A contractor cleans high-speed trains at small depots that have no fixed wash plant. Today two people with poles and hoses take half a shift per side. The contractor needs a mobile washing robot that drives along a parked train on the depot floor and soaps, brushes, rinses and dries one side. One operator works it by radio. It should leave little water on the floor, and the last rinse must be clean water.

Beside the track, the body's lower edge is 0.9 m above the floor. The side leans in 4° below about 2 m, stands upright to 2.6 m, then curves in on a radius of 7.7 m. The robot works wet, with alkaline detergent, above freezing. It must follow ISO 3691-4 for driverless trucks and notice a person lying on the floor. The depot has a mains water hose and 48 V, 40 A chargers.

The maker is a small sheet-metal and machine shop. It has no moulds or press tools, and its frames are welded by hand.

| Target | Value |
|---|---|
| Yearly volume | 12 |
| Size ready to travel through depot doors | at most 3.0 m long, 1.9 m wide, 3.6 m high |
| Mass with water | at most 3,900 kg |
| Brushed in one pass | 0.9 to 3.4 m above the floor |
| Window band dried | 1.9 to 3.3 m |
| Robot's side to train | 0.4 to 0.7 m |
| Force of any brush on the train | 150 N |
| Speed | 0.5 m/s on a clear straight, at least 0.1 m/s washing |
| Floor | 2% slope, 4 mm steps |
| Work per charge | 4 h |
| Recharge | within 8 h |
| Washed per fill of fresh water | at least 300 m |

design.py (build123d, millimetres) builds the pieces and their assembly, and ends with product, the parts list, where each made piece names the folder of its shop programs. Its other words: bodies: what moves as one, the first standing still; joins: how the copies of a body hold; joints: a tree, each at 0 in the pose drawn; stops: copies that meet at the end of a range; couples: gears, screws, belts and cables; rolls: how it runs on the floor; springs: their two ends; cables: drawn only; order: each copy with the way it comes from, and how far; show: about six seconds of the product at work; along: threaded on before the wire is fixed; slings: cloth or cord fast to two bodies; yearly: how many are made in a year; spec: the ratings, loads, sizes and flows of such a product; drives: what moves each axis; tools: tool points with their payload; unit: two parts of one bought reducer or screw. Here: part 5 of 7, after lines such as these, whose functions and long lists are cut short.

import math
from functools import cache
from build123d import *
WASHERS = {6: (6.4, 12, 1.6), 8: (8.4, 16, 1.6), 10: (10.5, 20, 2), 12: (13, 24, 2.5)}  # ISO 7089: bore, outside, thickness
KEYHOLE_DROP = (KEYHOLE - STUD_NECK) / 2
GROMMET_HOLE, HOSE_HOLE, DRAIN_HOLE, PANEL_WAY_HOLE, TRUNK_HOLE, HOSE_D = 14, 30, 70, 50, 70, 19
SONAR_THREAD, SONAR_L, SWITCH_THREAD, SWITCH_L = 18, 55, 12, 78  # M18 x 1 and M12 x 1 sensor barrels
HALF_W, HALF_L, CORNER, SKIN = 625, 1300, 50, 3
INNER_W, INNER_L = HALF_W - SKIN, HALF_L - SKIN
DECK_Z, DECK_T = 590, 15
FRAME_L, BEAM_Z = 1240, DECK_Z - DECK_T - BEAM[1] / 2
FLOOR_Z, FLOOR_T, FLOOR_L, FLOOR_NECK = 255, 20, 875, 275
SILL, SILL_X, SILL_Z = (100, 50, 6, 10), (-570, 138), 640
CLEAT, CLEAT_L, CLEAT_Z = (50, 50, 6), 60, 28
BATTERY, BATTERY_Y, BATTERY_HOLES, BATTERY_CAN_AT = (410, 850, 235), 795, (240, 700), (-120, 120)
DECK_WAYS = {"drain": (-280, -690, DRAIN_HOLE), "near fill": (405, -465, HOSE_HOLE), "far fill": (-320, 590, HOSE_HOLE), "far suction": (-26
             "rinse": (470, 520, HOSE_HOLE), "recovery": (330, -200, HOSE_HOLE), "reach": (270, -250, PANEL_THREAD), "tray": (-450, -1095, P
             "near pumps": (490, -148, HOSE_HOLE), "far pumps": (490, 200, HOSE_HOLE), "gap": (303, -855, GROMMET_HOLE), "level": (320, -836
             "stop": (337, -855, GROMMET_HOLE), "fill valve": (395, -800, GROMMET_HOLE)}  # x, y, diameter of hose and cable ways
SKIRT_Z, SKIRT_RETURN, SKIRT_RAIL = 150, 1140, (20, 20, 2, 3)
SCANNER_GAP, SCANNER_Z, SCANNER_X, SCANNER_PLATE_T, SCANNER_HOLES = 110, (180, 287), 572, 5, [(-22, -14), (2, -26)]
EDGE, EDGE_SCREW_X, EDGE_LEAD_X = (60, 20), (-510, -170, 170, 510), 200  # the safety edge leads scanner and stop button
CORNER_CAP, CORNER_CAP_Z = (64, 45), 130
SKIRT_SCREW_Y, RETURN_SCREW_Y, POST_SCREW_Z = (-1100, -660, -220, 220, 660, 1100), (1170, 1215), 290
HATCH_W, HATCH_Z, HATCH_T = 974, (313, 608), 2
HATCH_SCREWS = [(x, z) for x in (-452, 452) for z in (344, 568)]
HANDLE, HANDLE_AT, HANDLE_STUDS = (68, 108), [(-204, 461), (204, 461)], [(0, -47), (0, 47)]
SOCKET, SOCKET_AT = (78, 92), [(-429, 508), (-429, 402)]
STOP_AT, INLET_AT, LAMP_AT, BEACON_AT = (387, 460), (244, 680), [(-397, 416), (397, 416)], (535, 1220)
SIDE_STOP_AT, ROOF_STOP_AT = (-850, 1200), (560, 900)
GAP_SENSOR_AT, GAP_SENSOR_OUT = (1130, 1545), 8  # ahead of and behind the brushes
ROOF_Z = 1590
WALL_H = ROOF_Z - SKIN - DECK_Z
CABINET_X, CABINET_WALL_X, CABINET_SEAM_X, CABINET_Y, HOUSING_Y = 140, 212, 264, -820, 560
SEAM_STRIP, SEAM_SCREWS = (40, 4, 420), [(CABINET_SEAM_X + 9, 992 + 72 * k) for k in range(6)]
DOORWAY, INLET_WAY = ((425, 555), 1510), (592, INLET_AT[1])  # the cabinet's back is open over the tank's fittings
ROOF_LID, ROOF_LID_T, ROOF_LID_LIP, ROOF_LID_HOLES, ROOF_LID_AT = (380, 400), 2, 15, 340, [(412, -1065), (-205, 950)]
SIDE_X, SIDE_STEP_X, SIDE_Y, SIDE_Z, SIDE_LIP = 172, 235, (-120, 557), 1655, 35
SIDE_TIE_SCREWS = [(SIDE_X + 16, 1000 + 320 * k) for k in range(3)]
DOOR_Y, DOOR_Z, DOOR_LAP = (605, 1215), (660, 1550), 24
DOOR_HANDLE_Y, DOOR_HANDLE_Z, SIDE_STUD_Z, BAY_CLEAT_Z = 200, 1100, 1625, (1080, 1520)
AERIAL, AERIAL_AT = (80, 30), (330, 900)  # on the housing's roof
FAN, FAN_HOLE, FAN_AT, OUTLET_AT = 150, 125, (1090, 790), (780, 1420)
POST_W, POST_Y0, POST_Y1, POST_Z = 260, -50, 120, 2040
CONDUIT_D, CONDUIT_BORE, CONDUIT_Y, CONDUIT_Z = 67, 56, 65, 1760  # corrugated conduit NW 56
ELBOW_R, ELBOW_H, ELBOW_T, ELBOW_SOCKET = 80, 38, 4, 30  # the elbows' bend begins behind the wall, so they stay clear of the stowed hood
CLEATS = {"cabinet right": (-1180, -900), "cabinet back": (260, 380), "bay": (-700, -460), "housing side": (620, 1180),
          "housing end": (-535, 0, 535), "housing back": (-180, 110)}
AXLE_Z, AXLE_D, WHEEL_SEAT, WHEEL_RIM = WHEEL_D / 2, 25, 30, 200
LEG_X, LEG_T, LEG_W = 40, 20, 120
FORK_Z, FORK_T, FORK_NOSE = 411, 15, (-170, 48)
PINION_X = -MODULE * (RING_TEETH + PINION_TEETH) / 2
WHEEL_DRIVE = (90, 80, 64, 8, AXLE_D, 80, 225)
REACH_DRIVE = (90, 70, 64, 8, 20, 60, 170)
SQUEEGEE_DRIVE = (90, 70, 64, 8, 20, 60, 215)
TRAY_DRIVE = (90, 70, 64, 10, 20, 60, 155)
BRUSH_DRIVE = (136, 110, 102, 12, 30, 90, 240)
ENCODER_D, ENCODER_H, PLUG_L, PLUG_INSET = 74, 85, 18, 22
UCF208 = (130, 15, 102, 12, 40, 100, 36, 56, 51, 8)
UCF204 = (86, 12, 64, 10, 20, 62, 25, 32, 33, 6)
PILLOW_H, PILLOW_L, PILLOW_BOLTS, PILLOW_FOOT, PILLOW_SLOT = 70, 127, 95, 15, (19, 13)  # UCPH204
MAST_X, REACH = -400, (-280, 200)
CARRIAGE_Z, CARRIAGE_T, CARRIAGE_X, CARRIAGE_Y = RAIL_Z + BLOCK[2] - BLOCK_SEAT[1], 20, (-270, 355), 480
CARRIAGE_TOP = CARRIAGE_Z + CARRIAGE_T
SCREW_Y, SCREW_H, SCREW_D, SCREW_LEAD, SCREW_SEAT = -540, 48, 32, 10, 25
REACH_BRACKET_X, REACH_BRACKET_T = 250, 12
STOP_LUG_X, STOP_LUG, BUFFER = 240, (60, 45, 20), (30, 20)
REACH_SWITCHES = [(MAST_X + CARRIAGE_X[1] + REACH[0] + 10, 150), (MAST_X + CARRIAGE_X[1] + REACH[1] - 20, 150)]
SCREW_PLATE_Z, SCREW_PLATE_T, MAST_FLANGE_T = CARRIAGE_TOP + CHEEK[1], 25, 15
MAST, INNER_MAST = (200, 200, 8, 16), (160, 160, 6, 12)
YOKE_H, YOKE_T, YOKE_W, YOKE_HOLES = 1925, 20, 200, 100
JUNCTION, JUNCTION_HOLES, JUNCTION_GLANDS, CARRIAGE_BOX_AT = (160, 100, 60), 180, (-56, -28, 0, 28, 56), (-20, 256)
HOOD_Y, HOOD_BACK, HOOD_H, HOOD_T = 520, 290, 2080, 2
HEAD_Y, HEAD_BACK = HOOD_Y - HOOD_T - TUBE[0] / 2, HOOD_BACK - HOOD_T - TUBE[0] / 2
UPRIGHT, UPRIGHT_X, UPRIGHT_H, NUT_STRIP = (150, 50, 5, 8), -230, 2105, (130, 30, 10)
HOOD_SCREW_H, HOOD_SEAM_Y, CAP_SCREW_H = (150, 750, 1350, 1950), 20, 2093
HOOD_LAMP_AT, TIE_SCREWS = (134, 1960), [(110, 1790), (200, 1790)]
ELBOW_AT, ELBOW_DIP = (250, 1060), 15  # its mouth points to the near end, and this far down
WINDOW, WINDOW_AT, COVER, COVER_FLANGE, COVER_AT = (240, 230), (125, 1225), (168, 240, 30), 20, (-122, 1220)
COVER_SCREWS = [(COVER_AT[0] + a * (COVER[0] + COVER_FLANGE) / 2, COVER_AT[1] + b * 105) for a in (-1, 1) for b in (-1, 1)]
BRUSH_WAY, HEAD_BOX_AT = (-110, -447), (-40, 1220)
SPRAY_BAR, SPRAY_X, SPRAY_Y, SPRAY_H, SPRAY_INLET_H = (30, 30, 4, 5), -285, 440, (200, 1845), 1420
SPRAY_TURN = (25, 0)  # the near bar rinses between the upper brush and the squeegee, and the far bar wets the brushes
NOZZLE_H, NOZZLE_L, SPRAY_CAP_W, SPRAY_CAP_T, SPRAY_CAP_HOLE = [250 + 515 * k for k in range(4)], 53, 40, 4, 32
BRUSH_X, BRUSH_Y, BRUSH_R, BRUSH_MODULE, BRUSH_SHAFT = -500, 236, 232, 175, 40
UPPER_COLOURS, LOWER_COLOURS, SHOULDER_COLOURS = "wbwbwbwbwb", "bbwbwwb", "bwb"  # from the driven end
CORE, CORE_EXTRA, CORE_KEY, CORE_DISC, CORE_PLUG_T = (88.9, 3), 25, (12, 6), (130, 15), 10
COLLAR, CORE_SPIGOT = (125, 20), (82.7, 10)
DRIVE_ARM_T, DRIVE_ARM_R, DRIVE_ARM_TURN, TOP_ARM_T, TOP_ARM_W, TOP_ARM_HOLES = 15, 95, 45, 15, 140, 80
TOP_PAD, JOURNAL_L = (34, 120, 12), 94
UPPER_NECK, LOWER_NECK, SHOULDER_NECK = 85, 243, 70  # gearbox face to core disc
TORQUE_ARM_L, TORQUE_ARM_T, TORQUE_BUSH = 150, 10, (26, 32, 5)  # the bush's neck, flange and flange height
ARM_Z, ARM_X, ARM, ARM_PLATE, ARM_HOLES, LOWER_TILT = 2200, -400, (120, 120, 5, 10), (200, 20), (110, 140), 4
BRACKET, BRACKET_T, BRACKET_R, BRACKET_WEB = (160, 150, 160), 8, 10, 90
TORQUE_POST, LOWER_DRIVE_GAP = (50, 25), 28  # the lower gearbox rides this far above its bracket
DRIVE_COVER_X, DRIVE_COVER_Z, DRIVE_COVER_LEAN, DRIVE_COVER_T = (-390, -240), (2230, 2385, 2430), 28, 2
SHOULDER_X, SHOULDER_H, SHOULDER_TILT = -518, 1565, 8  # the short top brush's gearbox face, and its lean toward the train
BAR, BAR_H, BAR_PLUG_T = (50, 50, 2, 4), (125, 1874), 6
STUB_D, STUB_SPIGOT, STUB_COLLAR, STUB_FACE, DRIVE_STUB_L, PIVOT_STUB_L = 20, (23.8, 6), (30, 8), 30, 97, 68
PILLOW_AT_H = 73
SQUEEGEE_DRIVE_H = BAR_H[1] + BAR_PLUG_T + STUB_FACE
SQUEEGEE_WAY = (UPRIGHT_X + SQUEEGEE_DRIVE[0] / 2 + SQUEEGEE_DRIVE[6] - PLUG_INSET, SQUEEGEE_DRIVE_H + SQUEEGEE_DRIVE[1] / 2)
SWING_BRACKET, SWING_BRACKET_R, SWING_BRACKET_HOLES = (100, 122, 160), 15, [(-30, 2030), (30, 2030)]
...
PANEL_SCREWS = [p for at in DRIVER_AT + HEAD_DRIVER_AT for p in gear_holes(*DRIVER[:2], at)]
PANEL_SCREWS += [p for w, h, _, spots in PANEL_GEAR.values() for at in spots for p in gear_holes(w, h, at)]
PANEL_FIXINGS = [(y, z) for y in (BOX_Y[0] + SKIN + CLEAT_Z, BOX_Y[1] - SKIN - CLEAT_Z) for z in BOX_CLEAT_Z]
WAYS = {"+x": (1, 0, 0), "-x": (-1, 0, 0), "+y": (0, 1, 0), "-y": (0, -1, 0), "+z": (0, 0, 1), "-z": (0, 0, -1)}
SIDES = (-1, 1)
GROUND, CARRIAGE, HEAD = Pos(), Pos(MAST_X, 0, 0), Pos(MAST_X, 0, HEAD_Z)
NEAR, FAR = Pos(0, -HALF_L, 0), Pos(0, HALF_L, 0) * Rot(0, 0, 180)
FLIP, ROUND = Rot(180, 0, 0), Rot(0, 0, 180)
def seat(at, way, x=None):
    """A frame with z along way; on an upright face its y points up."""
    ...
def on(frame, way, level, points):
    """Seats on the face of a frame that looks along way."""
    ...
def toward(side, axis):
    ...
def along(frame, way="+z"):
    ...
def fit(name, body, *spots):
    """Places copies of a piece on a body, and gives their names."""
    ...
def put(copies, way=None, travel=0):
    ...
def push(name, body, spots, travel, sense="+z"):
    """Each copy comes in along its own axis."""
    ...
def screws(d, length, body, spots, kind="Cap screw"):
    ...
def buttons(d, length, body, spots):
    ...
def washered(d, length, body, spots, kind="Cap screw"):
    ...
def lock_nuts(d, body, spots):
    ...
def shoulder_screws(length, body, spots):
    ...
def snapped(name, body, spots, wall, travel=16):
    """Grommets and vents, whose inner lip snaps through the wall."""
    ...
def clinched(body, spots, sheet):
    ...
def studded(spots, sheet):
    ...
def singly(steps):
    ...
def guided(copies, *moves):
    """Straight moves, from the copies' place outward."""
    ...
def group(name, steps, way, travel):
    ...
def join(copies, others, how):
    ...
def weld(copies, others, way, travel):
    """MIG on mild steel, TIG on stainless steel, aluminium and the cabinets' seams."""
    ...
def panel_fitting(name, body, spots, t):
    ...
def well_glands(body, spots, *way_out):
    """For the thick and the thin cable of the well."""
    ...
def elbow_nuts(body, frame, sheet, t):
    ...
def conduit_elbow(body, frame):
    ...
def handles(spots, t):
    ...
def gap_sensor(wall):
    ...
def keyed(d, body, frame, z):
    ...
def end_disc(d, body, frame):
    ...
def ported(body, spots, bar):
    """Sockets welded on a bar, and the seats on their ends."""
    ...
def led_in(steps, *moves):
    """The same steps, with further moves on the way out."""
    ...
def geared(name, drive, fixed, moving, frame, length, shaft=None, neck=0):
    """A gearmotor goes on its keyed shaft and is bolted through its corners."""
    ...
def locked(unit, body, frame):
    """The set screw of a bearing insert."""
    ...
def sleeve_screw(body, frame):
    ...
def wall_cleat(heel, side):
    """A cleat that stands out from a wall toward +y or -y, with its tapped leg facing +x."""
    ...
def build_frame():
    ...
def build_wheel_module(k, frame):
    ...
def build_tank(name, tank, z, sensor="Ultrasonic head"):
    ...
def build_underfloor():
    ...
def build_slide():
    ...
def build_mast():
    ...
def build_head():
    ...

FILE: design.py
def build_brush(name, colours, frame, neck, standing):
    """The core is welded on its spigots and straightened to 0.3 run-out, stacked with its modules and pushed into its bearings."""
    body, core = f"{name.lower()} brush", frame * FLIP * Pos(0, 0, neck + CORE_DISC[1])
    out, back, end = along(core), along(frame), core_length(colours)
    shaft, disc, tube = fit(f"{name} brush shaft", body, frame), fit("Core disc", body, core), fit(f"{name} core", body, core)
    plug = fit("Core plug", body, core * Pos(0, 0, end) * FLIP)
    steps = put(disc) + weld(shaft, disc, back, 40) + weld(tube, disc, out, 20) + weld(plug, tube, out, 20)
    steps += weld(fit(f"{name} core key", body, core * Pos(CORE[0] / 2, 0, 1)), tube, along(core, "+x"), 30)
    if name == "Upper":
        steps += weld(fit("Top journal", body, core * Pos(0, 0, end - CORE_SPIGOT[1])), plug, out, 30)
    for k, colour in enumerate(colours):
        spot = core * Pos(0, 0, (k + standing) * BRUSH_MODULE) * Rot(180 * standing, 0, 0)
        steps += put(fit({"b": "Blue brush module", "w": "White brush module"}[colour], body, spot), out, end - k * BRUSH_MODULE + 80)
    collar = core * Pos(0, 0, end - CORE_EXTRA)
    steps += push("Brush collar", body, [collar], 110)
    steps += screws(8, 16, body, [spot for s in SIDES for spot in on(collar, toward(s, "x"), s * (CORE[0] / 2 + 16), [(0, COLLAR[1] / 2)])], "Set screw")
    return group(body, steps + keyed(BRUSH_DRIVE[4], body, frame, BRUSH_DRIVE[1] / 2), out, neck + BRUSH_DRIVE[1])


def brush_end(body, frame):
    return end_disc(BRUSH_DRIVE[4], body, frame * Pos(0, 0, BRUSH_DRIVE[1]))


def brush_bearing(fixed, body, spot, travel=55):
    return put(fit("Brush bearing", fixed, spot) + fit("Brush bearing insert", body, spot), along(spot), travel)


def bearing_nuts(body, spot):
    spots = on(spot, "+z", UCF208[1], grid(UCF208[2]))
    return push("Washer M12", body, spots, 30) + push("Lock nut M12", body, [spot * Pos(0, 0, WASHERS[12][2]) for spot in spots], 30)


def riding_drive(name, fixed, body, frame, anchor, travel, *moves):
    """A gearmotor that rides on its shaft; anchor is the face, on the shaft's axis, that its torque arm's bush is screwed to."""
    arm = anchor * Pos(0, 0, TORQUE_BUSH[2] + TORQUE_ARM_T) * FLIP
    lever, rubber = fit("Torque arm", fixed, arm), fit("Torque bush", fixed, arm * Pos(TORQUE_ARM_L, 0))
    join(rubber, lever, "snap")
    steps = [{"group": name, "steps": put(lever) + put(rubber, along(anchor), 20) + geared("Brush", BRUSH_DRIVE, fixed, body, frame, 120)}]
    steps += led_in(put(["@" + name], along(anchor), travel), *moves)
    return steps + shoulder_screws(TORQUE_ARM_T + 2 * TORQUE_BUSH[2], fixed, on(anchor, "+z", 0, [(TORQUE_ARM_L, 0)]))


def build_brushes():
    car, low, high, on_flange = "carriage", "lower brush", "upper brush", lambda spot: on(spot, "+z", UCF208[1], grid(UCF208[2]))
    plate, arm = fit("Arm plate", car, CARRIAGE * Pos(-MAST[0] / 2, 0, ARM_Z)), fit("Brush arm", car, CARRIAGE * Pos(ARM_X, BRUSH_Y, ARM_Z))
    bearings = [LOWER_BRACKET * Rot(0, 180, 0) * Pos(0, 0, z) for z in (BRACKET_T, BRACKET[2])]
    anchor = LOWER_BRACKET * Pos(0, 0, LOWER_DRIVE_GAP - TORQUE_ARM_T - TORQUE_BUSH[2])
    steps = put(plate) + weld(arm, plate, "-x", 20) + weld(fit("Brush bracket", car, LOWER_BRACKET * Pos(0, 0, -BRACKET[2])), arm, "-x", 20)
    steps += weld(fit("Torque post", car, anchor * Pos(TORQUE_ARM_L, 0)), arm, "+z", 20)
    steps += weld(fit("Drive cover", car, CARRIAGE * Pos(mid(DRIVE_COVER_X), BRUSH_Y + ARM[0] / 2, DRIVE_COVER_Z[0])), arm, "+y", 20)
    steps += brush_bearing(car, low, bearings[0], 20) + screws(12, 45, car, on(LOWER_BRACKET, "+z", 0, grid(UCF208[2]))) + bearing_nuts(car, bearings[0])
    steps += brush_bearing(car, low, bearings[1]) + washered(12, 45, car, on_flange(bearings[1]))
    steps += lock_nuts(12, car, on(bearings[1], "-z", -BRACKET_T, grid(UCF208[2])))
    steps = group("brush arm", steps, "-x", 450) + screws(8, 30, car, on(CARRIAGE, "-x", -MAST[0] / 2 - ARM_PLATE[1], ARM_SCREWS))
    steps += build_brush("Lower", LOWER_COLOURS, LOWER_BRUSH, LOWER_NECK, False) + [step for spot in bearings for step in locked(UCF208, low, spot)]
    steps += riding_drive("lower drive", car, low, LOWER_BRUSH, anchor, BRUSH_DRIVE[1] + 50, (-600, 0, 0)) + brush_end(low, LOWER_BRUSH)
    foot, top = [UPPER_ARM * Pos(0, 0, z) for z in (DRIVE_ARM_T, YOKE_H + TOP_PAD[2])]
    steps += brush_bearing("head", high, foot, 20) + washered(12, 30, "head", on_flange(foot))
    steps += riding_drive("upper drive", "head", high, UPPER_BRUSH, UPPER_ARM * FLIP, 20)
    steps += build_brush("Upper", UPPER_COLOURS, UPPER_BRUSH, UPPER_NECK, True) + brush_end(high, UPPER_BRUSH)
    hung = top * Rot(0, 180, 0)
    steps += group("top arm", put(fit("Top arm", "head", top)) + brush_bearing("head", high, hung) + washered(12, 30, "head", on_flange(hung)), "+z", 80)
    steps += screws(10, 25, "head", on(HEAD, "+z", YOKE_H + TOP_PAD[2] + TOP_ARM_T, TOP_ARM_SCREWS)) + locked(UCF208, high, foot) + locked(UCF208, high, hung)
    short, foot = "shoulder brush", SHOULDER_BRUSH * FLIP * ROUND * Pos(0, 0, DRIVE_ARM_T)  # it runs in this bearing and in those of its gearbox
    steps += brush_bearing("head", short, foot, 20) + led_in(geared("Brush", BRUSH_DRIVE, "head", short, SHOULDER_BRUSH, 160), (0, 40, -60), (-900, 0, 0))
    steps += bearing_nuts("head", foot) + build_brush("Shoulder", SHOULDER_COLOURS, SHOULDER_BRUSH, SHOULDER_NECK, True)
    return steps + brush_end(short, SHOULDER_BRUSH) + locked(UCF208, short, foot)


def build_hood():
    h, steps = "head", []
    for s, name, lamp in zip(SIDES, ("Near hood", "Far hood"), ("Red lamp", "White lamp")):
        half = put(fit(name, h, HEAD)) + panel_fitting(lamp, h, on(HEAD, toward(s, "y"), s * HOOD_Y, [HOOD_LAMP_AT]), HOOD_T)
        way_out = [(0, s * 560, 0)]
        if s < 0:
            half += snapped("Hood grommet", h, on(HEAD, "-y", -HOOD_Y, [SQUEEGEE_WAY]), ["Near hood-1"])
            half += buttons(5, 10, h, on(HEAD, "-y", -HOOD_Y, TIE_SCREWS)) + lock_nuts(5, h, on(HEAD, "+y", HOOD_T - HOOD_Y, TIE_SCREWS))  # for the ties of the lamps' leads
        else:
            half += elbow_nuts(h, ELBOW, ["Far hood-1"], HOOD_T)
            way_out.insert(0, (8, 0, 0))  # its clinch nuts pass the back post
        steps += [{"group": name.lower(), "steps": half}] + guided(["@" + name.lower()], *way_out)
        steps += buttons(5, 8, h, on(HEAD, "+x", HOOD_BACK, hood_screws(s)))
    steps += buttons(5, 8, h, on(HEAD, "+y", HOOD_Y, FAR_SIDE_SCREWS))
    steps += conduit_elbow(h, ELBOW)
    box = HEAD * Pos(COVER_AT[0], HOOD_Y, COVER_AT[1])
    cover = fit("Service cover", h, box)
    ends = [step for s in SIDES for step in weld(fit("Service cover end", h, box * Pos(0, 0, s * (COVER[1] + SKIN) / 2)), cover, toward(s, "z"), 10)]
    steps += group("service cover", put(cover) + ends, "+y", 10) + buttons(5, 12, h, on(HEAD, "+y", HOOD_Y + SKIN, COVER_SCREWS))
    roof = fit("Hood roof", h, HEAD * Pos(0, 0, HOOD_H))
    cap = put(roof) + [step for s in SIDES for step in weld(fit("Hood gable", h, HEAD * Pos(0, s * (HOOD_Y - HOOD_T / 2), HOOD_H)), roof, toward(s, "y"), 10)]
    steps += group("hood cap", cap, "+z", 60) + buttons(5, 8, h, on(HEAD, "+x", HOOD_BACK, [(s * HEAD_Y, CAP_SCREW_H) for s in SIDES]))
    return steps + buttons(5, 8, h, [spot for s in SIDES for spot in on(HEAD, toward(s, "y"), s * HOOD_Y, [(UPRIGHT_X, CAP_SCREW_H)])])


def build_squeegee():
    q, at = "squeegee", lambda *p: SQUEEGEE * Pos(*p)
    drive, pillow = at(0, 0, SQUEEGEE_DRIVE_H), at(0, 0, PILLOW_AT_H - UCF204[6] / 2)
    steps = put(fit("Swing bracket", "head", drive), "-y", 20) + screws(10, 25, "head", on(SQUEEGEE, "-y", PILLOW_H - BRACKET_T, SWING_BRACKET_HOLES))
    bar = fit("Squeegee bar", q, at(0, 0, BAR_H[0]))
    frame = put(bar)
    for end, name in ((at(0, 0, BAR_H[1]), "Drive stub"), (at(0, 0, BAR_H[0]) * FLIP, "Pivot stub")):
        plug = fit("Bar plug", q, end)
        frame += weld(plug, bar, along(end), 10) + weld(fit(name, q, end * Pos(0, 0, BAR_PLUG_T)), plug, along(end), 10)
    arms = fit("Squeegee arm", q, *[at(0, 0, z) for z, _ in SWING_ARMS[:2]]) + fit("Squeegee top arm", q, at(0, 0, SWING_ARMS[2][0]))
    frame += weld(arms, bar, "-y", 20) + put(fit("Blade backing", q, at(0, SWING_ARM_Y, 0)), "+y", 10)
    frame += buttons(5, 20, q, on(SQUEEGEE, "-y", SWING_ARM_Y - SWING_ARM_T, PAD_SCREWS)) + lock_nuts(5, q, on(SQUEEGEE, "+y", SWING_ARM_Y + BACKING_T, PAD_SCREWS))
    frame += put(fit("Blade", q, at(0, SWING_ARM_Y + BACKING_T, 0)), "+y", 10) + put(fit("Blade clamp", q, at(0, SWING_ARM_Y + BACKING_T + BLADE_T, 0)), "+y", 10)
    frame += buttons(5, 20, q, on(SQUEEGEE, "-y", SWING_ARM_Y, BLADE_SCREWS)) + lock_nuts(5, q, on(SQUEEGEE, "+y", SWING_ARM_Y + 2 * BACKING_T + BLADE_T, BLADE_SCREWS))
    frame += put(fit("Pillow block", "head", pillow) + fit("Pillow insert", q, pillow), "-z", 50) + locked(UCF204, q, pillow)
    steps += group("squeegee", frame, "-z", 90) + washered(10, 35, "head", on(SQUEEGEE, "-y", PILLOW_H - PILLOW_FOOT, PILLOW_SCREWS))
    return steps + keyed(STUB_D, q, drive, SQUEEGEE_DRIVE[1] / 2) + geared("Squeegee", SQUEEGEE_DRIVE, "head", q, drive, 80, neck=STUB_FACE) + sleeve_screw(q, drive)


def build_foam_rod():
    f, y = "foam rod", ROD_HEAD_Y + ROD_HEAD_T + SPRAY_BAR[1] / 2
    rod, head, bar = fit("Foam rod", f, ROD * Pos(0, 0, ROD_TAIL)), fit("Rod head", f, ROD * Pos(0, 0, ROD_HEAD_Y)), fit("Foam bar", f, HEAD * Pos(FOAM_BAR_X, y, FOAM_BAR_H[0]))
    face, piston, mouth = FOAM_BAR_X - SPRAY_BAR[0] / 2, ROD * Pos(0, 0, ROD_TAIL), ROD * Pos(0, 0, ROD_MOUTH)
    steps = put(bar) + weld(fit("Foam bar cap", f, HEAD * Pos(FOAM_BAR_X, y, FOAM_BAR_H[0] - SPRAY_CAP_T)), bar, "-z", 10)
    steps += weld(fit("Foam bar cap", f, HEAD * Pos(FOAM_BAR_X, y, FOAM_BAR_H[1])), bar, "+z", 10) + weld(fit("Spigot", f, *on(HEAD, "-x", face, [(y, FOAM_INLET_H)])), bar, "-x", 10)
    steps += weld(head, bar, "-y", 20) + weld(rod, head, "-y", 20) + weld(fit("Rod key", f, piston * Pos(ROD_INNER[0] / 2, 0, PISTON_L + 1)), rod, "-x", 10)
    sheet = HEAD * Pos(FOAM_PLATE_X[0], y + SPRAY_BAR[1] / 2, FOAM_PLATE_H[0])
    steps += weld(fit("Foam plate", f, sheet), bar, "+y", 10) + put(fit("Plate rib", f, sheet * Pos(RIB_AT[0], 0, RIB_AT[1])), "-y", 10)
    steps += buttons(6, 10, f, on(sheet, "+y", FOAM_PLATE_T, RIB_SCREWS))
    sockets, hoses = ported(f, on(HEAD, "-x", face, [(y, z) for z in FOAM_HOSE_H]), bar)
    steps += sockets + put(fit("Rod bush", "head", mouth), "-y", 1100) + put(fit("Rod piston", f, piston), "-y", PISTON_L + 10)
    steps += push("Piston pin", f, on(piston, "+x", -PISTON_PIN[1] / 2, [(0, PISTON_L / 2)]), 60)
    steps = group("foam rod", steps, "+y", 1100) + screws(10, 25, f, on(ROD, "+z", ROD_HEAD_Y + ROD_HEAD_T, [CYLINDER_AT]))
    steps += singly(screws(5, 25, "head", on(mouth, "-z", -ROD_BLOCK_T, BUSH_SCREWS)))
    return steps + push("Jointed hose", f, hoses, 12) + push("Foam nozzle", f, [spot * Pos(0, 0, 10 + FOAM_BEAD * FOAM_BEADS) for spot in hoses], 10)

def build_tray():
    car, t, half, at = "carriage", "tray", size(PAN_Y) / 2, lambda *p: CARRIAGE * Pos(*p)
    guide = Pos(GUIDE_X, OUTRIGGER_Y, SILL_Z)
    before = put(fit("Outrigger guide", "chassis", guide), "+z", 70) + washered(6, 75, "chassis", on(guide, "+z", GUIDE[2], grid(*GUIDE_HOLES)))
    trough = fit("Trough", car, at(TROUGH_X[1], mid(TROUGH_Y), TROUGH_Z))
    ends = [fit("Trough end", car, at(TRAY_X, y + s * TROUGH_END_T / 2, TRAY_Z)) for s, y in zip(SIDES, TROUGH_Y)]
    steps = put(trough) + weld(ends[0], trough, "-y", 10) + weld(ends[1], trough, "+y", 10)
    steps += weld(fit("Trough lug", car, *[at(TROUGH_X[1], s * TROUGH_LUG_Y, CARRIAGE_TOP) for s in SIDES]) + fit("Drain spigot", car, *on(CARRIAGE, "+x", TROUGH_X[1], [DRAIN_AT])), trough, "+x", 20)
    lug = fit("Outrigger lug", car, at(OUTRIGGER_X[0], OUTRIGGER_Y, OUTRIGGER_Z))
    steps += weld(lug, ends[0], "-y", 20) + weld(fit("Outrigger", car, at(OUTRIGGER_X[0], OUTRIGGER_Y, OUTRIGGER_Z)), lug, "+x", 20)
    spine, sheet = fit("Tray spine", t, TRAY), TRAY * Pos(0, 0, SPINE[1] / 2)
    near, far, up, down = TRAY * seat((0, -half, 0), "-y", "+z"), TRAY * seat((0, half, 0), "+y", "+z"), along(TRAY), along(TRAY, "-z")
    lip, kerbs = fit("Tray lip", t, sheet), fit("Lip kerb", t, *[sheet * Pos(PAN_X[0], s * (half - LIP_T / 2), 0) for s in SIDES])
    join(kerbs, lip, "glue")
    pan = put(spine) + weld(fit("Drive stub", t, near), spine, "-y", 10) + weld(fit("Pivot stub", t, far), spine, "+y", 10) + weld(fit("Tray pan", t, sheet), spine, up, 10)
    pan += put(lip, down, 10) + put(fit("Lip clamp", t, sheet * Pos(LIP_SCREWS[0][0], 0, -LIP_T)), down, 10)
    pan += buttons(5, 20, t, on(sheet, "+z", PAN_T, LIP_SCREWS)) + lock_nuts(5, t, on(sheet, "-z", -LIP_T - SKIN, LIP_SCREWS))
    steps += group("pan", pan + put(kerbs, up, 40), "+z", 80)
    bearing, insert = CARRIAGE * seat((TRAY_X, TROUGH_Y[1] + TROUGH_END_T, TRAY_Z), "+y", "+z"), far * Pos(0, 0, STUB_FACE)
    steps += put(fit("Tray bearing", car, bearing) + fit("Tray bearing insert", t, insert), "+y", 50)
    steps += washered(10, 25, car, on(bearing, "+z", UCF204[1], grid(UCF204[2]))) + locked(UCF204, t, insert)
    steps += keyed(STUB_D, t, near, STUB_FACE + TRAY_DRIVE[1] / 2) + geared("Tray", TRAY_DRIVE, car, t, TRAY_MOTOR, 80, near * Pos(0, 0, STUB_FACE), STUB_FACE)
    steps += sleeve_screw(t, near * Pos(0, 0, STUB_FACE))
    steps = before + group("tray", steps, "-x", 520)
    for spot in on(CARRIAGE, "+z", CARRIAGE_TOP + TROUGH_LUG[2], TROUGH_SCREWS):
        steps += led_in(screws(8, 25, car, [spot]), (0, 0, 220), (0, math.copysign(60, spot.position.Y), 0), (-1000, 0, 0))
    return steps


def build_water():
    c, steps = "chassis", []
    for name, tank in (("Near tank", NEAR_TANK), ("Far tank", FAR_TANK)):
        steps += build_tank(name, tank, DECK_Z) + put(["@" + name.lower()], "+z", 300) + washered(8, 16, c, on(GROUND, "+z", DECK_Z + TANK_FLOOR_T, tank_screws(tank)))
    steps += push("Filter", c, FILTERS, 80, "-x") + buttons(6, 20, c, on(GROUND, "+z", FILTER_Z[2] + SHELF_T, FILTER_SCREWS))
    steps += push("Pipe clip", c, on(GROUND, "-y", SIDE_Y[0], [(RISER_X, z) for z in RISER_CLIP_Z]), 40) + buttons(6, 12, c, on(GROUND, "-y", SIDE_Y[0] - 4, RISER_SCREWS))
    steps += buttons(5, 10, c, on(GROUND, "-y", SIDE_Y[0], SIDE_TIE_SCREWS)) + lock_nuts(5, c, on(GROUND, "+y", SIDE_Y[0] + SKIN, SIDE_TIE_SCREWS))  # for the hoses' ties
    steps += conduit_elbow(c, POST_ELBOW)
    steps += put(fit("Fill valve", c, FILL_VALVE), "+z", 40) + screws(5, 16, c, on(GROUND, "+z", FILTER_Z[2] + SHELF_T + 9, FILL_VALVE_SCREWS))
    steps += guided(fit("Valve block", c, VALVE_BLOCK), (0, 50, 0), (450, 0, 0)) + push("Button screw M6x16", c, on(GROUND, "+y", SIDE_Y[0] + SKIN + 9, VALVE_SCREWS), 140)
    for name, at, spots, travel in (("Softener", SOFTENER_AT, VESSEL_SCREWS[:2], 400), ("Detergent can", CAN_AT, VESSEL_SCREWS[2:], 200)):
        steps += put(fit(name, c, Pos(*at, DECK_Z)), "+x", travel) + buttons(6, 12, c, on(GROUND, "+z", DECK_Z + 5, spots))
    pumps = [copy for name, y in zip(("Pump", "Spray pump", "Dosing pump", "Spray pump"), PUMP_Y) for copy in fit(name, c, Pos(PUMP_X, y, DECK_Z))]
    return steps + put(pumps, "+x", 280) + buttons(6, 12, c, on(GROUND, "+z", DECK_Z + 6, PUMP_SCREWS))


def build_panel():
    c, face = "chassis", lambda points, lift=0: on(GROUND, "+x", PANEL_X + lift, points)
    steps = put(fit("Control panel", c, Pos(PANEL_X, mid(PANEL_Y), DECK_Z)))
    steps += snapped("Panel grommet", c, face(PANEL_WAYS), ["Control panel-1"])
    steps += push("Servo driver", c, face(DRIVER_AT) + [spot * ROUND for spot in face(HEAD_DRIVER_AT)], 40)
    for name, (*_, spots) in PANEL_GEAR.items():
        steps += push(name, c, face(spots), 40)
    corners = grid(*BOARD_HOLES, BOARD_AT)
    steps += screws(4, 8, c, face(PANEL_SCREWS, 3)) + push("Standoff", c, face(corners), 10) + push("Interface board", c, face([BOARD_AT], STANDOFF_L), 10)
    steps += screws(3, 6, c, face(corners, STANDOFF_L + BOARD[2]))
    box = well_glands(c, on(GROUND, "-y", BOX_Y[0], WELL_GLANDS), (0, 60, 0), (0, 0, BOX_H)) + panel_fitting("Cable gland", c, on(GROUND, "-x", BOX_X[0], PANEL_WAYS[1:]), SKIN)
    box += singly(push("Cable gland", c, on(GROUND, "+z", DECK_Z, [*BATTERY_GLANDS.values(), *MOTOR_GLANDS.values()]), BOX_H + 20))
    box += led_in(push("Box drain", c, on(GROUND, "-z", DECK_Z - DECK_T, [BOX_DRAIN_AT]), 150), (300, 0, 0))
    box += put(fit("Lead entry", c, Pos(*ENTRY_AT, DECK_Z)), "+z", BOX_H) + led_in(buttons(6, 16, c, on(GROUND, "+z", DECK_Z + ENTRY[2], ENTRY_SCREWS)), (0, 0, BOX_H))
    steps = box + [{"group": "control panel", "steps": steps}] + guided(["@control panel"], (1.5, 0, 0), (0, 0, BOX_H))
    steps += led_in(singly(buttons(6, 10, c, face(PANEL_FIXINGS))), (150, 0, 0), (0, 0, BOX_H))
    return steps + snapped("Trunk entry", c, on(GROUND, "+y", BOX_Y[0] + SKIN, [TRUNK_WAY]), ["Control box back-1"])


def build_roof(name, frame, lid_at, walls):
    roof = fit(name, "chassis", frame * Pos(0, 0, ROOF_Z - SKIN))
    join(roof, walls, "weld")
    return group(name.lower(), put(roof) + clinched("chassis", on(GROUND, "-z", ROOF_Z - SKIN, grid(ROOF_LID_HOLES, at=lid_at)), roof), "+z", 10)


def build_covers():
    c, steps, cleat = "chassis", [], lambda spots: [(u, DECK_Z + CLEAT_Z) for u in spots]
    for end, name in ((NEAR, "Near skirt"), (FAR, "Far skirt")):
        skirt, corner, (shelf, mount) = fit(name, c, end), fit("Skirt corner", c, end), [end * Pos(SCANNER_X, 0, z) for z in SCANNER_Z]
        edge = end * Pos(0, 0, SKIRT_Z - SKIRT_RAIL[1] / 2)
        parts = put(skirt) + weld(corner, skirt, "-z", 50) + weld(fit("Skirt rail", c, edge * Pos(0, SKIRT_RAIL[0] / 2)), skirt + corner, "-z", 20)
        parts += weld(fit("Scanner shelf", c, shelf), corner, along(end, "+y"), 160) + weld(fit("Scanner mount", c, mount), skirt, along(end, "-y"), 80)
        for s, wall in zip(SIDES, (skirt, corner)):
            cap = end * Pos(s * (HALF_W - CORNER / 2), CORNER / 2, CORNER_CAP_Z) * Rot(0, 0, 45 * s)
            parts += weld(fit("Corner cap", c, cap), wall, along(cap, "-y"), 10)
        parts += put(fit("Scanner", c, end * SCANNER), along(end, "-y"), 60) + screws(5, 12, c, on(end * SCANNER, "-z", -SCANNER_PLATE_T, SCANNER_HOLES))
        parts += put(fit("Safety edge", c, edge), along(end, "-y"), 20) + screws(5, 25, c, on(edge, "+y", SKIRT_RAIL[0], [(x, 0) for x in EDGE_SCREW_X]))
        parts += panel_fitting("Headlamp", c, on(end, "-y", 0, LAMP_AT), SKIN) if end is FAR else clinched(c, on(end, "+y", SKIN, HATCH_SCREWS), skirt)
        steps += group(name.lower(), parts, along(end, "-y"), 180)
    for s in SIDES:
        turn = Rot(0, 0, 90 - 90 * s)
        steps += put(fit("Side skirt", c, turn * Pos(INNER_W, 0, 0)), toward(s, "x"), 20)
        steps += buttons(6, 12, c, on(turn, "+x", HALF_W, SIDE_SKIRT_SCREWS + [(e * y, BEAM_Z) for e in SIDES for y in RETURN_SCREW_Y]))
    front, wing, back = [fit(f"Cabinet {name}", c, NEAR * Pos(0, 0, DECK_Z)) for name in ("front", "wing", "back")]
    parts = put(front) + weld(wing, front, "-x", 20) + weld(fit("Seam strip", c, NEAR * Pos(0, SKIN, DECK_Z)), wing, "+y", 10)
    parts += buttons(4, 8, c, on(NEAR, "-y", 0, SEAM_SCREWS))
    parts += weld(back, front + wing, "+y", 20) + build_roof("Cabinet roof", NEAR, ROOF_LID_AT[0], front + wing + back)
    parts += weld(fit("Cleat", c, *[wall_cleat((INNER_W, CABINET_Y, z), 1) for z in BAY_CLEAT_Z]), back, "+y", 20)
    parts += snapped("Hose grommet", c, on(GROUND, "+y", CABINET_Y, [INLET_WAY]), back) + gap_sensor(GAP_SENSORS[0])
    parts += panel_fitting("Water inlet", c, on(NEAR, "-y", 0, [INLET_AT]), SKIN) + push("Inlet elbow", c, [INLET_END], 15)
    steps += group("cabinet", parts + panel_fitting("Stop button", c, on(GROUND, "+x", HALF_W, [SIDE_STOP_AT]), SKIN), "+z", 1000)
    steps += buttons(6, 10, c, on(GROUND, "+x", HALF_W, cleat(CLEATS["cabinet right"])) + on(GROUND, "+y", CABINET_Y, cleat(CLEATS["cabinet back"])))
    front, back = fit("Housing front", c, FAR * Pos(0, 0, DECK_Z)), fit("Housing back", c, Pos(0, HOUSING_Y, DECK_Z))
    parts = put(front) + clinched(c, on(GROUND, "-x", INNER_W, DOOR_SCREWS), front) + studded(on(GROUND, "+x", HALF_W, DOOR_STUDS), front)
    parts += weld(back, front, "-y", 20) + build_roof("Housing roof", Pos(0, HOUSING_Y), ROOF_LID_AT[1], front + back) + gap_sensor(GAP_SENSORS[1])
    parts += panel_fitting("Beacon", c, on(GROUND, "+z", ROOF_Z, [BEACON_AT]), SKIN) + panel_fitting("Stop button", c, on(GROUND, "+z", ROOF_Z, [ROOF_STOP_AT]), SKIN)
    parts += panel_fitting("Aerial", c, on(GROUND, "+z", ROOF_Z, [AERIAL_AT]), SKIN)
    seal = fit("Box seal", c, Pos(mid(BOX_X), mid(BOX_Y), ROOF_Z - SKIN - GASKET[1]))
    join(seal, ["Housing roof-1"], "glue")
    steps += group("housing", parts + guided(seal, (0, 0, -2), (-30, 0, 0), (0, 0, -WALL_H)), "+z", 1000) + buttons(6, 10, c, on(GROUND, "+y", HALF_L, cleat(CLEATS["housing end"])))
    steps += buttons(6, 10, c, on(GROUND, "-x", -HALF_W, cleat(CLEATS["housing side"])) + on(GROUND, "-y", HOUSING_Y, cleat(CLEATS["housing back"])))
    for at in ROOF_LID_AT:
        steps += put(fit("Roof lid", c, Pos(*at, ROOF_Z)), "+z", 20) + buttons(6, 10, c, on(GROUND, "+z", ROOF_Z + ROOF_LID_T, grid(ROOF_LID_HOLES, at=at)))
    steps += led_in(snapped("Trunk grommet", c, on(GROUND, "-y", SIDE_Y[1] - SKIN, [TRUNK_WAY]), ["Housing back-1"]), (0, -70, 0), (300, 0, 0))
    return steps


def build_doors():
    c, outside = "chassis", lambda *points: on(GROUND, "+x", HALF_W + SKIN, points)
    sheet, gasket = fit("Control door", c, Pos(HALF_W, 0, DECK_Z)), fit("Door gasket", c, seat((HALF_W, mid(DOOR_Y), mid(DOOR_Z)), "-x"))
    join(gasket, sheet, "glue")
    door = put(sheet) + weld(fit("Door grip", c, *outside(*door_handles(DOOR_Y))), sheet, "+x", 10) + push("Isolator handle", c, outside(ISOLATOR_AT), 45)
    door += push("Panel nut", c, on(GROUND, "-x", HALF_W, [ISOLATOR_AT]), 45) + put(gasket, "-x", 20)
    door += snapped("Filter fan", c, outside(FAN_AT), sheet, 60) + snapped("Outlet filter", c, outside(OUTLET_AT), sheet, 25)
    steps = [{"group": "control door", "steps": door}] + guided(["@control door"], (0, 0, KEYHOLE_DROP), (80, 0, 0)) + buttons(6, 10, c, outside(*DOOR_SCREWS))
    door = put(fit("Side door", c, Pos(INNER_W, 0, DECK_Z))) + handles(on(GROUND, "+x", HALF_W, door_handles(SIDE_Y)), SKIN)
    steps += [{"group": "side door", "steps": door}] + guided(["@side door"], (0, 0, KEYHOLE_DROP), (80, 0, 0))
    door = put(fit("Bay cover", c, Pos(HALF_W, 0, DECK_Z))) + handles(on(GROUND, "+x", HALF_W, door_handles((CABINET_Y, SIDE_Y[0]))), SKIN)
    steps += group("bay cover", door, "+x", 320) + buttons(6, 10, c, on(GROUND, "+x", HALF_W, SIDE_DOOR_SCREWS + BAY_SCREWS))
    hatch = put(fit("Hatch", c, NEAR)) + handles(on(NEAR, "-y", -HATCH_T, HANDLE_AT), HATCH_T)
    hatch += panel_fitting("Flap socket", c, on(NEAR, "-y", -HATCH_T, SOCKET_AT), HATCH_T) + panel_fitting("Stop button", c, on(NEAR, "-y", -HATCH_T, [STOP_AT]), HATCH_T)
    return steps + group("hatch", hatch, "-y", 30) + buttons(6, 10, c, on(NEAR, "-y", -HATCH_T, HATCH_SCREWS))


MODULES = [Pos(x, y) * Rot(0, 0, 180 * (x > 0)) for x, y in MODULE_AT]
DECK_STOPS = [MAST_X + STOP_LUG_X + end + s * (STOP_LUG[2] + BUFFER[1]) for s, end in zip(SIDES, REACH)]
BALL_SCREW = seat((REACH_BRACKET_X, SCREW_Y, SCREW_Z), "+x")
LIFT_SCREW = CARRIAGE * seat((0, 0, SCREW_PLATE_Z), "-z", "-y")
UPPER_ARM = HEAD * Pos(BRUSH_X, -BRUSH_Y, 0)
UPPER_BRUSH = UPPER_ARM * Pos(0, 0, -TORQUE_BUSH[2] - TORQUE_ARM_T) * Rot(0, 0, -DRIVE_ARM_TURN) * FLIP
LOWER_BRACKET = CARRIAGE * Pos(ARM_X, BRUSH_Y, ARM_Z) * Rot(0, LOWER_TILT, 0) * Pos(-BRACKET_WEB, 0, BRACKET[2] / 2)
LOWER_BRUSH = LOWER_BRACKET * Pos(0, 0, LOWER_DRIVE_GAP) * Rot(0, 0, -DRIVE_ARM_TURN)
SHOULDER = HEAD * Pos(SHOULDER_X, BRUSH_Y, SHOULDER_H) * Rot(0, -SHOULDER_TILT, 0)
SHOULDER_BRUSH = SHOULDER * Rot(0, 0, -DRIVE_ARM_TURN) * FLIP
SQUEEGEE = HEAD * Pos(UPRIGHT_X, -HOOD_Y - PILLOW_H, 0)
ROD = HEAD * seat((ROD_X, 0, ROD_H), "+y")
FOAM_CYLINDER = ROD * Pos(*CYLINDER_AT, ROD_MOUTH - ROD_BLOCK_T)
TRAY = CARRIAGE * Pos(TRAY_X, mid(PAN_Y), TRAY_Z) * Rot(0, TRAY_TILT, 0)
TRAY_MOTOR = CARRIAGE * seat((TRAY_X, TROUGH_Y[0] - TROUGH_END_T, TRAY_Z), "-y", "+z")
CARRIAGE_BOX = CARRIAGE * Pos(*CARRIAGE_BOX_AT, CARRIAGE_TOP) * Rot(0, 0, 90)
HEAD_BOX = HEAD * seat((HEAD_BOX_AT[0], ROD_BRACKET_T + HOOD_T - HOOD_Y, HEAD_BOX_AT[1]), "+y")
SPRAYS = [HEAD * Pos(SPRAY_X, s * SPRAY_Y) * Rot(0, 0, turn) for s, turn in zip(SIDES, SPRAY_TURN)]
GAP_SENSORS = [seat((x, s * GAP_SENSOR_AT[0], GAP_SENSOR_AT[1]), "-x") for s, x in zip(SIDES, (CABINET_WALL_X, -HALF_W))]
SCANNER = Pos(SCANNER_X, 0, SCANNER_Z[1] - SCANNER_PLATE_T) * FLIP  # on either end
INLET_END = NEAR * seat((INLET_AT[0], 14, INLET_AT[1]), "+y", "+x")
WASTE_SUMP = Pos(WASTE_X, 0, FLOOR_Z) * Pos(*WASTE_SUMP_AT) * FLIP
ELBOW = HEAD * seat((HOOD_BACK, *ELBOW_AT), "+x", "-y") * Rot(0, 0, ELBOW_DIP)
POST_ELBOW = seat((SIDE_X, CONDUIT_Y, CONDUIT_Z), "-x", "-y")
FILTERS = [Pos(*at, FILTER_Z[2]) * Rot(0, 0, turn) for at, turn in zip(FILTER_AT, (0, 180))]
FILL_VALVE = Pos(*FILL_VALVE_AT, FILTER_Z[2] + SHELF_T) * Rot(0, -90, 0)
VALVE_BLOCK = Pos(mid(VALVE_X), SIDE_Y[0] + SKIN, VALVE_Z + VALVES[2] / 2) * Rot(0, 0, 90)

order = build_frame() + [step for k, frame in enumerate(MODULES, 1) for step in build_wheel_module(k, frame)] + build_underfloor()
order += build_slide() + build_water() + build_panel() + build_covers() + build_doors()
order += build_mast() + build_head() + build_brushes() + build_hood() + build_squeegee() + build_foam_rod() + build_tray()


def spot(frame, *point):
    return tuple((frame * Pos(*point)).position)


def lead(frame, tip, heading, reach=45):
    """A plug's tip, and the first corner straight in front of it."""
    return [spot(frame, *tip), spot(frame, *(Vector(tip) + Vector(WAYS[heading]) * reach))]


def motor_lead(frame, drive, plug=1, reach=45):
    side, t, *_, motor, length = drive
    if plug:
        return lead(frame, (side / 2 + length - PLUG_INSET, plug * (motor / 2 + PLUG_L), t / 2), toward(plug, "y"), reach)
    return lead(frame, (side / 2 + length + PLUG_L, 0, t / 2), "+x", reach)


def within(frame, *points):
    return [spot(frame, *p) for p in points]


def laid(d, *route, finish="black rubber"):
    """Straight runs through corners that are rounded at three diameters; a name gives the body of the corners after it."""
    corners, body = [], "chassis"
    for item in route:
        if isinstance(item, str):
            body = item
        else:
            corners.append((body, Vector(item)))
    ways = [(b - a).normalized() for (_, a), (_, b) in zip(corners, corners[1:])]
    stops = [(*corners[0], ways[0])]
    for (body, corner), a, b in zip(corners[1:], ways, ways[1:]):
        back = 3.05 * d * math.tan(math.radians(a.get_angle(b)) / 2)
        stops += [(body, corner - a * back, a), (body, corner + b * back, b)]
    stops.append((*corners[-1], ways[-1]))
    stops = [s for k, s in enumerate(stops) if k == 0 or (s[1] - stops[k - 1][1]).length > 1]
    return {"d": d, "finish": finish, "through": [[body, [round(v, 1) for v in at], [round(v, 3) for v in way]] for body, at, way in stops]}


def hose(*route):
    return laid(HOSE_D, *route, finish=BRAID)


def into_driver(k, channel, z):
    """From z under the deck, through a gland and up into one channel of a driver of the lower row."""
    return [(*MOTOR_GLANDS[k, channel], h) for h in (z, DRIVER_AT[k][1] - DRIVER[1] / 2)]


def from_below(k, channel, x, z):
    """Along a lane under the deck and into a driver."""
    return [(x, MOTOR_GLANDS[k, channel][1] - 60, z), *into_driver(k, channel, 490)]


def to_strip(terminal, *route, d=7):
    """Joins the lane of this terminal of the strip at the last corner's y."""
    (lane, y), z = STRIP_WAYS[terminal], lane_z(terminal)
    *start, (x, join_y, _) = route
    return laid(d, *start, (x, join_y, z), (lane, join_y, z), (lane, y, z), (lane, y, STRIP_Z))


def lane_z(terminal):
    return 446 - 9 * terminal


def wheel_leads(k, frame):
    """Both motors' leads rise through the slewing ring, with room to twist, and leave between the springs."""
    x, y = MODULE_AT[k - 1]
    traction = motor_lead(frame * seat((LEG_X + LEG_T, 0, AXLE_Z), "+x", "+z"), WHEEL_DRIVE, reach=35) + within(frame, (0, -93, 340), (0, -12, 340))
    steering = lead(frame, (PINION_X, 30 + PLUG_L, FORK_Z - 155), "+y", 35) + within(frame, (-60, 95, 300), (0, 83, 340), (0, 12, 340))
    for channel, start in enumerate((traction, steering)):
        (u, v, _), high = start[-1], BEAM_Z + math.copysign(8, x) * (2 * channel - 1)
        if y < 0:
            lane, z = 258 + 14 * channel, 400 - 20 * (k - 1)
            end = [(lane, v, high), (lane, v, z), *from_below(k - 1, channel, lane, z)]
        else:
            end = into_driver(k + 1, channel, high)
        yield laid(10, f"fork {k}", *start, f"mount {k}", (u, v, high), "chassis", *end)


def battery_leads(side, pole):
    lane, z, (x, y) = 232 + 20 * pole, 472 + 8 * side, BATTERY_GLANDS[side, pole]
    start = lead(Rot(0, 0, 90 - 90 * side) * Pos(0, BATTERY_Y, FLOOR_Z), (0, -BATTERY[1] / 2 - 15, 187 - 14 * pole), "-y", 42 + 8 * pole)
    return laid(12, *start, (lane, start[1][1], z), (x, y, z), (x, y, 670), finish=("red rubber", "black rubber")[pole])


def battery_can(side, terminal):
    u, z = BATTERY_CAN_AT
    start = lead(Rot(0, 0, 90 - 90 * side) * Pos(0, BATTERY_Y, FLOOR_Z), (u, -BATTERY[1] / 2 - 15, z), "-y")
    return to_strip(terminal, *start, start[1], d=6)


def link(d, y, span, x=25, finish="black rubber"):
    """A short wire between two cases on the control panel."""
    return laid(d, (PANEL_X + x, y, span[0]), (PANEL_X + x, y, span[1]), finish=finish)


def in_elbow(body, frame, aside, up, sense):
    """The stops of one strand round an elbow's bend: "+z" runs out to its mouth, and "-z" in from there."""
    bend = [frame * Pos(ELBOW_R, aside, ELBOW_H - ELBOW_R) * Rot(0, turn, 0) * Pos(-ELBOW_R - up, 0, 0) for turn in (0, 30, 60, 90)]
    stops = [[body, [round(v, 1) for v in at.position], along(at, sense)] for at in (*bend, bend[-1] * Pos(0, 0, ELBOW_SOCKET))]
    return stops if sense == "+z" else stops[::-1]


def trunk(name, d, before, turn_x, after, finish="black rubber"):
    """Up the post, through the conduit in its place of the BUNDLE, and on from the elbow inside the head."""
    aside, out = BUNDLE[name]
    post, hood = in_elbow("chassis", POST_ELBOW, aside, -out, "+z"), in_elbow("head", ELBOW, aside, out, "-z")
    x, (_, y, z), neck = SIDE_X + POST_W / 2 + aside, post[0][1], hood[-1][1]
    cable = laid(d, *before, (x, y, min(before[-1][2] + 150, SIDE_Z - 90)), (x, y, z), post[0][1], finish=finish)
    cable["through"] += post[1:]
    for body, at, heading in CONDUIT[1:-1]:
        ahead = Vector(heading).normalized()
        across = ahead.cross(Vector(1, 0, 0)).normalized()
        cable["through"].append([body, [round(v, 1) for v in Vector(at) + across * aside + across.cross(ahead) * out], list(heading)])
    cable["through"] += hood[:-1] + laid(d, "head", neck, (MAST_X + turn_x, *neck[1:]), *after)["through"]
    return cable


def trunk_lead(k, name, plug):
    """From the control panel through the membrane and the grommet to the post, and at last into the head's junction box."""
    (u, v), turn_x, drop = ring(TRUNK_PCD, 4, 45)[k], 160 - 16 * k, 138 - 25 * k
    x, z, gland = TRUNK_WAY[0] - u, TRUNK_WAY[1] + v, head_gland(-1, 1 + k, drop)
    before = [plug, (*plug[:2], z), (x, 680, z), (x, 200, z)]
    return trunk(name, TRUNK_LEADS[name], before, turn_x, [(MAST_X + turn_x, -440, gland[1][2]), *gland[::-1]])


def pump_port(k, port, z):
    """From the hose tail of a pump, or of the reducer on its outlet, up to z."""
    tip = DECK_Z + PUMP[2] + REDUCER[1] * (port == 1 and k in SPRAY_PUMPS)
    return [(PUMP_X + PUMP_PORTS[port], PUMP_Y[k], h) for h in (tip, z)]


def filter_port(k, port, z):
    return within(FILTERS[k], *[(*FILTER_PORTS[port], h) for h in (SPIGOT_L, z - FILTER_Z[2])])


def valve_port(k, z):
    return [(VALVE_X[k], SIDE_Y[0] + SKIN + VALVES[0] / 2, h) for h in (VALVE_Z + VALVES[2] * (z > VALVE_Z), z)]


def fill_port(offset, x):
    middle, y = FILL_VALVE_AT
    return [(u, y + offset, FILL_Z) for u in (middle + math.copysign(VALVES[2] / 2, x - middle), x)]


def tank_port(tank, far, k, y, floor=DECK_Z):
    (x, middle), (u, high, _) = tank[0], tank[2 + far][k]
    tip = middle + (2 * far - 1) * (tank[1][1] / 2 + SPIGOT_L)
    return [(x + u, v, floor + TANK_FLOOR_T + high) for v in (tip, y)]


def level_lead(tank, floor=DECK_Z):
    return lead(Pos(*tank[0], floor + TANK_FLOOR_T), (*tank[4], tank[1][2] - 12 + SONAR_L), "+z", 25)


def scanner_lead(end, terminal):
    return lead(end * SCANNER, (-46, -12, 14), "-x", 180) + within(end, (SCANNER_X - 226, 24, lane_z(terminal)))


def edge_lead(end, terminal):
    """Through the skirt's notch."""
    return within(end, *[(EDGE_LEAD_X, y, z) for y, z in ((-10, SKIRT_Z), (-10, 170), (35, 170), (35, lane_z(terminal)))])


def gap_lead(wall, reach):
    return lead(wall, (0, 0, GAP_SENSOR_OUT - SONAR_L), "-z", reach)


def way(name, *heights):
    return [(*DECK_WAYS[name][:2], z) for z in heights]


def carriage_gland(side, k, reach=45):
    return lead(CARRIAGE_BOX, (JUNCTION_GLANDS[k], -side * (JUNCTION[1] / 2 + 12), 25), toward(-side, "y"), reach)


def head_gland(side, k, reach=45):
    return lead(HEAD_BOX, (-JUNCTION_GLANDS[k], side * (JUNCTION[1] / 2 + 12), 25), toward(side, "y"), reach)


BRAID, STRIP_Z, TRAY_WAY = "#6f706e rubber", 700, DECK_WAYS["tray"][:2]
TRAY_LOOP_X, TRAY_LOOP_Z, FILL_Z = -278, (705, 775), FILTER_Z[2] + SHELF_T + VALVES[0] / 2
# The bundle fills a circle of 50 and 56% of the conduit's bore. The conduit hangs 1,650 free between its sockets: 150 more than
# the head needs when it is out and up, and it lies in a loop of 230 radius beside the stowed hood
BUNDLE = {"near spray": (-1, -15), "far spray": (11, 10.5), "foam": (-10, 11.5), "brush": (15, -7), "shoulder": (-16, -5.5), "drives": (-3, -1), "signals": (1, 20.5)}
ELBOW_MOUTH = (ELBOW_R + ELBOW_SOCKET, 0, ELBOW_H)

CONDUIT = [("chassis", spot(POST_ELBOW, *ELBOW_MOUTH), along(POST_ELBOW, "+x")), ("carriage", (-25, -390, 1830), (-0.4, -0.7, 0.5)),
           ("carriage", (-75, -510, 2050), (0, -0.05, 1)), ("head", spot(ELBOW, *ELBOW_MOUTH), along(ELBOW, "-x"))]

# Supply rails
#   48 V: two 10 kWh batteries (200 A each) -> main fuse 250 A -> isolator -> two contactors in series -> bus block. Its fused branches
#         feed the eight drivers (2 x 40 A, 100 A peak) and, through the pump relays, the four pumps (3 A at most).
#         Each socket charges one battery with 40 A on 2 x 10 mm2. The battery's charging port has its own 50 A fuse, and is dead until
#         the charger's pilot closes it; the battery then bars driving over CAN.
#   24 V: isolator -> control fuse 16 A -> converter, 20 A -> 4 mm2 -> branch fuses. 2 A each: safety controller with edge evaluator,
#         controller, radio, fan, scanners, sensors and fill valve (0.34 mm2 at least). 4 A: interface board.
# Drives; each motor's lead holds its phases, encoder and brake, and each driver switches the brakes of its two motors
#   drivers 1, 2, 5, 6: wheel (19 A) and steering (10 A) of modules 1 to 4, through the slewing rings
#   driver 3: reach (10 A) and tray (5 A, by the rolling loop); driver 4: lift (37 A) and lower brush (27 A), by the thick cable
#   in the well (7 x 6 mm2), with their encoders and brake in the thin one
#   driver 7: upper and shoulder brush (27 A each, and 54 A for the 10 s that its I2t limit allows), each on a lead of 10 mm2, which
#   carries 32 A in the conduit; driver 8: squeegee and foam rod (3 A each, in one lead); all by the conduit and the head's junction box
# Stop circuit: the safety controller has two inputs each for three stop buttons, two scanners (OSSD), the edge evaluator with both
#   safety edges, the radio's stop and the deviation trip, and one for the contactors' mirror contacts: 17 of 20. Its safe outputs feed
#   both contactors' coils and each driver's torque-off input; the springs then set the brakes, and the pumps lose their supply.
#   It reads the wheels' speed and steering angle from the drivers, at the bus block, and picks the scanners' fields by them:
#   0.5 m/s straight along, with 1 m clear ahead of body and tray; 0.12 m/s sideways, turning, or with the side field set to 0.7 m beside the train.
#   From 0.12 m/s the robot stands in 16 mm at rated torque, within the 23 mm by which the edges lead everything else.
# Inputs: reach switches, two tank levels and the near gap sensor -> terminal strip -> controller; far tank level and far gap sensor
#   -> controller; lift switches by the thin cable in the well. CAN joins controller and drivers at the bus block; each battery's
#   CAN lead reaches it by the terminal strip, with charge state, temperature and the charging interlock.
# Outputs: controller -> interface board -> three valves, beacon, hood lamps and, by the terminal strip, both headlamps;
#   controller -> terminal strip -> pump relays and fill valve.
#   Each fill solenoid shuts when its own tank is full. A pump stops when its tank is empty, and the recovery pump also
#   when the near tank is full.
cables = [
    {"d": CONDUIT_D, "finish": "black rubber", "through": [[body, list(at), list(heading)] for body, at, heading in CONDUIT]},  # holds the BUNDLE
    # Batteries and the control panel
    *[battery_leads(side, pole) for side in SIDES for pole in (0, 1)],
    battery_can(1, 18), battery_can(-1, 19),
    laid(6, (232, 876, 740), (232, 876, 800), (380, 876, 800), (380, 876, 1095), (278, 876, 1095)),  # the batteries' CAN from the strip to the bus block
    laid(14, (SOCKET_AT[0][0], -1282, SOCKET_AT[0][1]), (-400, -1252, 500), (-300, -1252, 470), (0, -1270, 405), (120, -1270, 405), (120, -1226, 405)),
    laid(14, (SOCKET_AT[1][0], -1282, SOCKET_AT[1][1]), (SOCKET_AT[1][0], -1238, SOCKET_AT[1][1]), (-279, -1238, 402), (-279, -1150, 402), (-235, -1070, 470),
         (-235, 1070, 470), (-279, 1150, 405), (-279, 1275, 405), (-120, 1275, 405), (-120, 1226, 405)),
    *[link(14, y, span, finish=finish) for span in ((740, 770), (840, 870), (940, 970), (1040, 1075)) for y, finish in ((638, "red rubber"), (656, "black rubber"))],
    *[link(12, y - 8, (1075, z + DRIVER[1] / 2)) for y, z in DRIVER_AT],
    *[link(12, y + 8, (1115, z - DRIVER[1] / 2)) for y, z in HEAD_DRIVER_AT],
    laid(6, (243, 672, 830), (243, 691, 830), (243, 691, 970)),  # isolator to control fuse
    laid(6, (243, 691, 1040), (243, 691, 1060), (290, 691, 1060), (290, 691, 1135), (290, 1130, 1135), (250, 1130, 1135), (250, 1130, 1175)),  # control fuse to converter
    *[laid(4, (x, 604, 1195), (x, 604, 1170), (x, 597, 1140), (x, 597, z), (x, 610, z)) for x, (_, z) in zip((268, 260), PANEL_GEAR["Contactor"][3])],  # safe outputs to coils
    laid(8, (243, 1150, 1095), (243, 1190, 1095), (243, 1190, 695), (243, 1025, 695)),  # bus block to pump relays
    laid(10, (236, 925, 707), (236, 885, 707)),  # their contacts and coils to the strip
    laid(5, (243, 1180, 1370), (243, 1205, 1370), (243, 1205, 1200), (400, 1205, 1000), (400, FAN_AT[0], 660), (540, FAN_AT[0], 660), (590, FAN_AT[0], 700), (590, FAN_AT[0], FAN_AT[1] - 60)),
    laid(6, (*ROOF_STOP_AT, ROOF_Z - 20), (*ROOF_STOP_AT, 1440), (290, 628, 1440), (290, 628, 1305)),
    link(6, 960, (1115, 1200)), link(8, 650, (1115, 1195)), link(7, 985, (1300, 1390), 18),
    link(8, 1130, (1325, 1350)), link(6, 1130, (1390, 1415)),  # converter to branch fuses, and on to the radio
    laid(6, (243, 1080, 1357), (243, 1020, 1357), (243, 1020, 1300)),  # branch fuses to controller
    laid(6, (252, 1080, 1368), (252, 970, 1368), (236, 925, 1368), (236, 925, 1390)),  # to interface board
    laid(6, (278, 1100, 1370), (345, 1100, 1370), (345, 652, 1380), (270, 652, 1340), (270, 652, 1305)),  # to safety controller
    laid(8, (278, 1160, 1370), (395, 1160, 1370), (395, 1160, 770), (395, 847, 770), (245, 847, 770), (245, 847, 740)),  # to the strip
    laid(6, (236, 984, 1470), (236, 984, 1510), (405, 984, 1510), (405, 984, 790), (405, 818, 790), (245, 818, 790), (245, 818, 740)),  # the board's J7 to the headlamps' terminals
    laid(6, (300, 678, 1250), (300, 668, 1250)),  # the edge evaluator's supply and contacts
    laid(6, (245, 702, 740), (245, 702, 765), (378, 691, 765), (378, 691, 1165), (310, 691, 1165), (310, 691, 1195)),  # both edges, from the strip
    laid(5, (PANEL_X + PANEL_GEAR["Radio receiver"][2] + COAX_SOCKET, 1130, 1470), (AERIAL_AT[0], 1130, 1470), (*AERIAL_AT, 1470), (*AERIAL_AT, ROOF_Z - 26)),  # coaxial
    laid(6, (243, 1090, 1440), (243, 1060, 1440), (360, 1060, 1400), (360, 640, 1400), (250, 640, 1360), (250, 640, 1305)),
    laid(10, (232, 720, 740), (232, 720, 785), (360, 700, 785), (360, 700, 1150), (290, 630, 1150), (290, 630, 1195)),
    laid(10, (232, 835, 740), (232, 835, 785), (360, 835, 785), (360, 900, 1150), (270, 900, 1150), (270, 900, 1200)),
    # Drives on the chassis
    *[one for k, frame in enumerate(MODULES, 1) for one in wheel_leads(k, frame)],
    laid(10, *motor_lead(BALL_SCREW, REACH_DRIVE), *way("reach", 743, 420), *from_below(2, 0, DECK_WAYS["reach"][0], 420)),
    laid(10, "carriage", *motor_lead(TRAY_MOTOR, TRAY_DRIVE, -1), (-740, TRAY_WAY[1] - 90, TRAY_LOOP_Z[1]), (-620, TRAY_WAY[1], TRAY_LOOP_Z[1]),
         (TRAY_LOOP_X, TRAY_WAY[1], TRAY_LOOP_Z[1]), "chassis", (TRAY_LOOP_X, TRAY_WAY[1], TRAY_LOOP_Z[0]), *way("tray", TRAY_LOOP_Z[0], 540),
         (258, TRAY_WAY[1], 540), (258, TRAY_WAY[1], 360), *from_below(2, 1, 258, 360)),
    # Pumps, sensors, stop buttons and lamps on the chassis
    *[to_strip(k, (PUMP_X + 70, y, DECK_Z + PUMP[2] - 15), (PUMP_X + 70, y, 745 + 10 * (k % 2)), (x, v, 745 + 10 * (k % 2)), (x, v, 0))
      for k, y in enumerate(PUMP_Y) for u, v, _ in [DECK_WAYS["far pumps" if k > 1 else "near pumps"]] for x in [u + 10 * (k % 2) - 5]],
    *[to_strip(4 + k, (x, y, CARRIAGE_Z - 3 - SWITCH_L), (x, y, 540), (x, y + 30 * k + 50, 540), (205, y + 30 * k + 50, 540), (205, y + 30 * k + 50, 0), d=4) for k, (x, y) in enumerate(REACH_SWITCHES)],
    to_strip(6, *level_lead(WASTE_TANK, FLOOR_Z), (198, -100, 508), (198, -100, 0), d=5),
    to_strip(7, *level_lead(NEAR_TANK), *way("level", 1563, 0), d=5),
    to_strip(8, (STOP_AT[0], -1282, STOP_AT[1]), (STOP_AT[0], -1255, STOP_AT[1]), (288, -1255, lane_z(8)), (288, -1150, 0)),
    to_strip(9, *scanner_lead(NEAR, 9), (288, -1265, lane_z(9)), (288, -1150, 0)),
    to_strip(10, *scanner_lead(FAR, 10), (288, 1265, lane_z(10)), (288, 1160, 0)),
    *[to_strip(11 + k, (x, HALF_L - 20, z), (x, 1250, z), (x / 1.38, 1250, lane_z(11 + k)), *[(288, 1250, lane_z(11 + k))] * (x < 0), (288, 1150, 0), d=5) for k, (x, z) in enumerate(LAMP_AT)],
    to_strip(13, *lead(FILL_VALVE, (VALVES[0] + 25, FILL_PORTS[0], 18), "+z", 25), *way("fill valve", FILL_Z + 60, 450), (288, -800, 450), (288, -800, 0), d=5),
    to_strip(14, *gap_lead(GAP_SENSORS[0], 44), *way("gap", GAP_SENSOR_AT[1], 0), d=5),
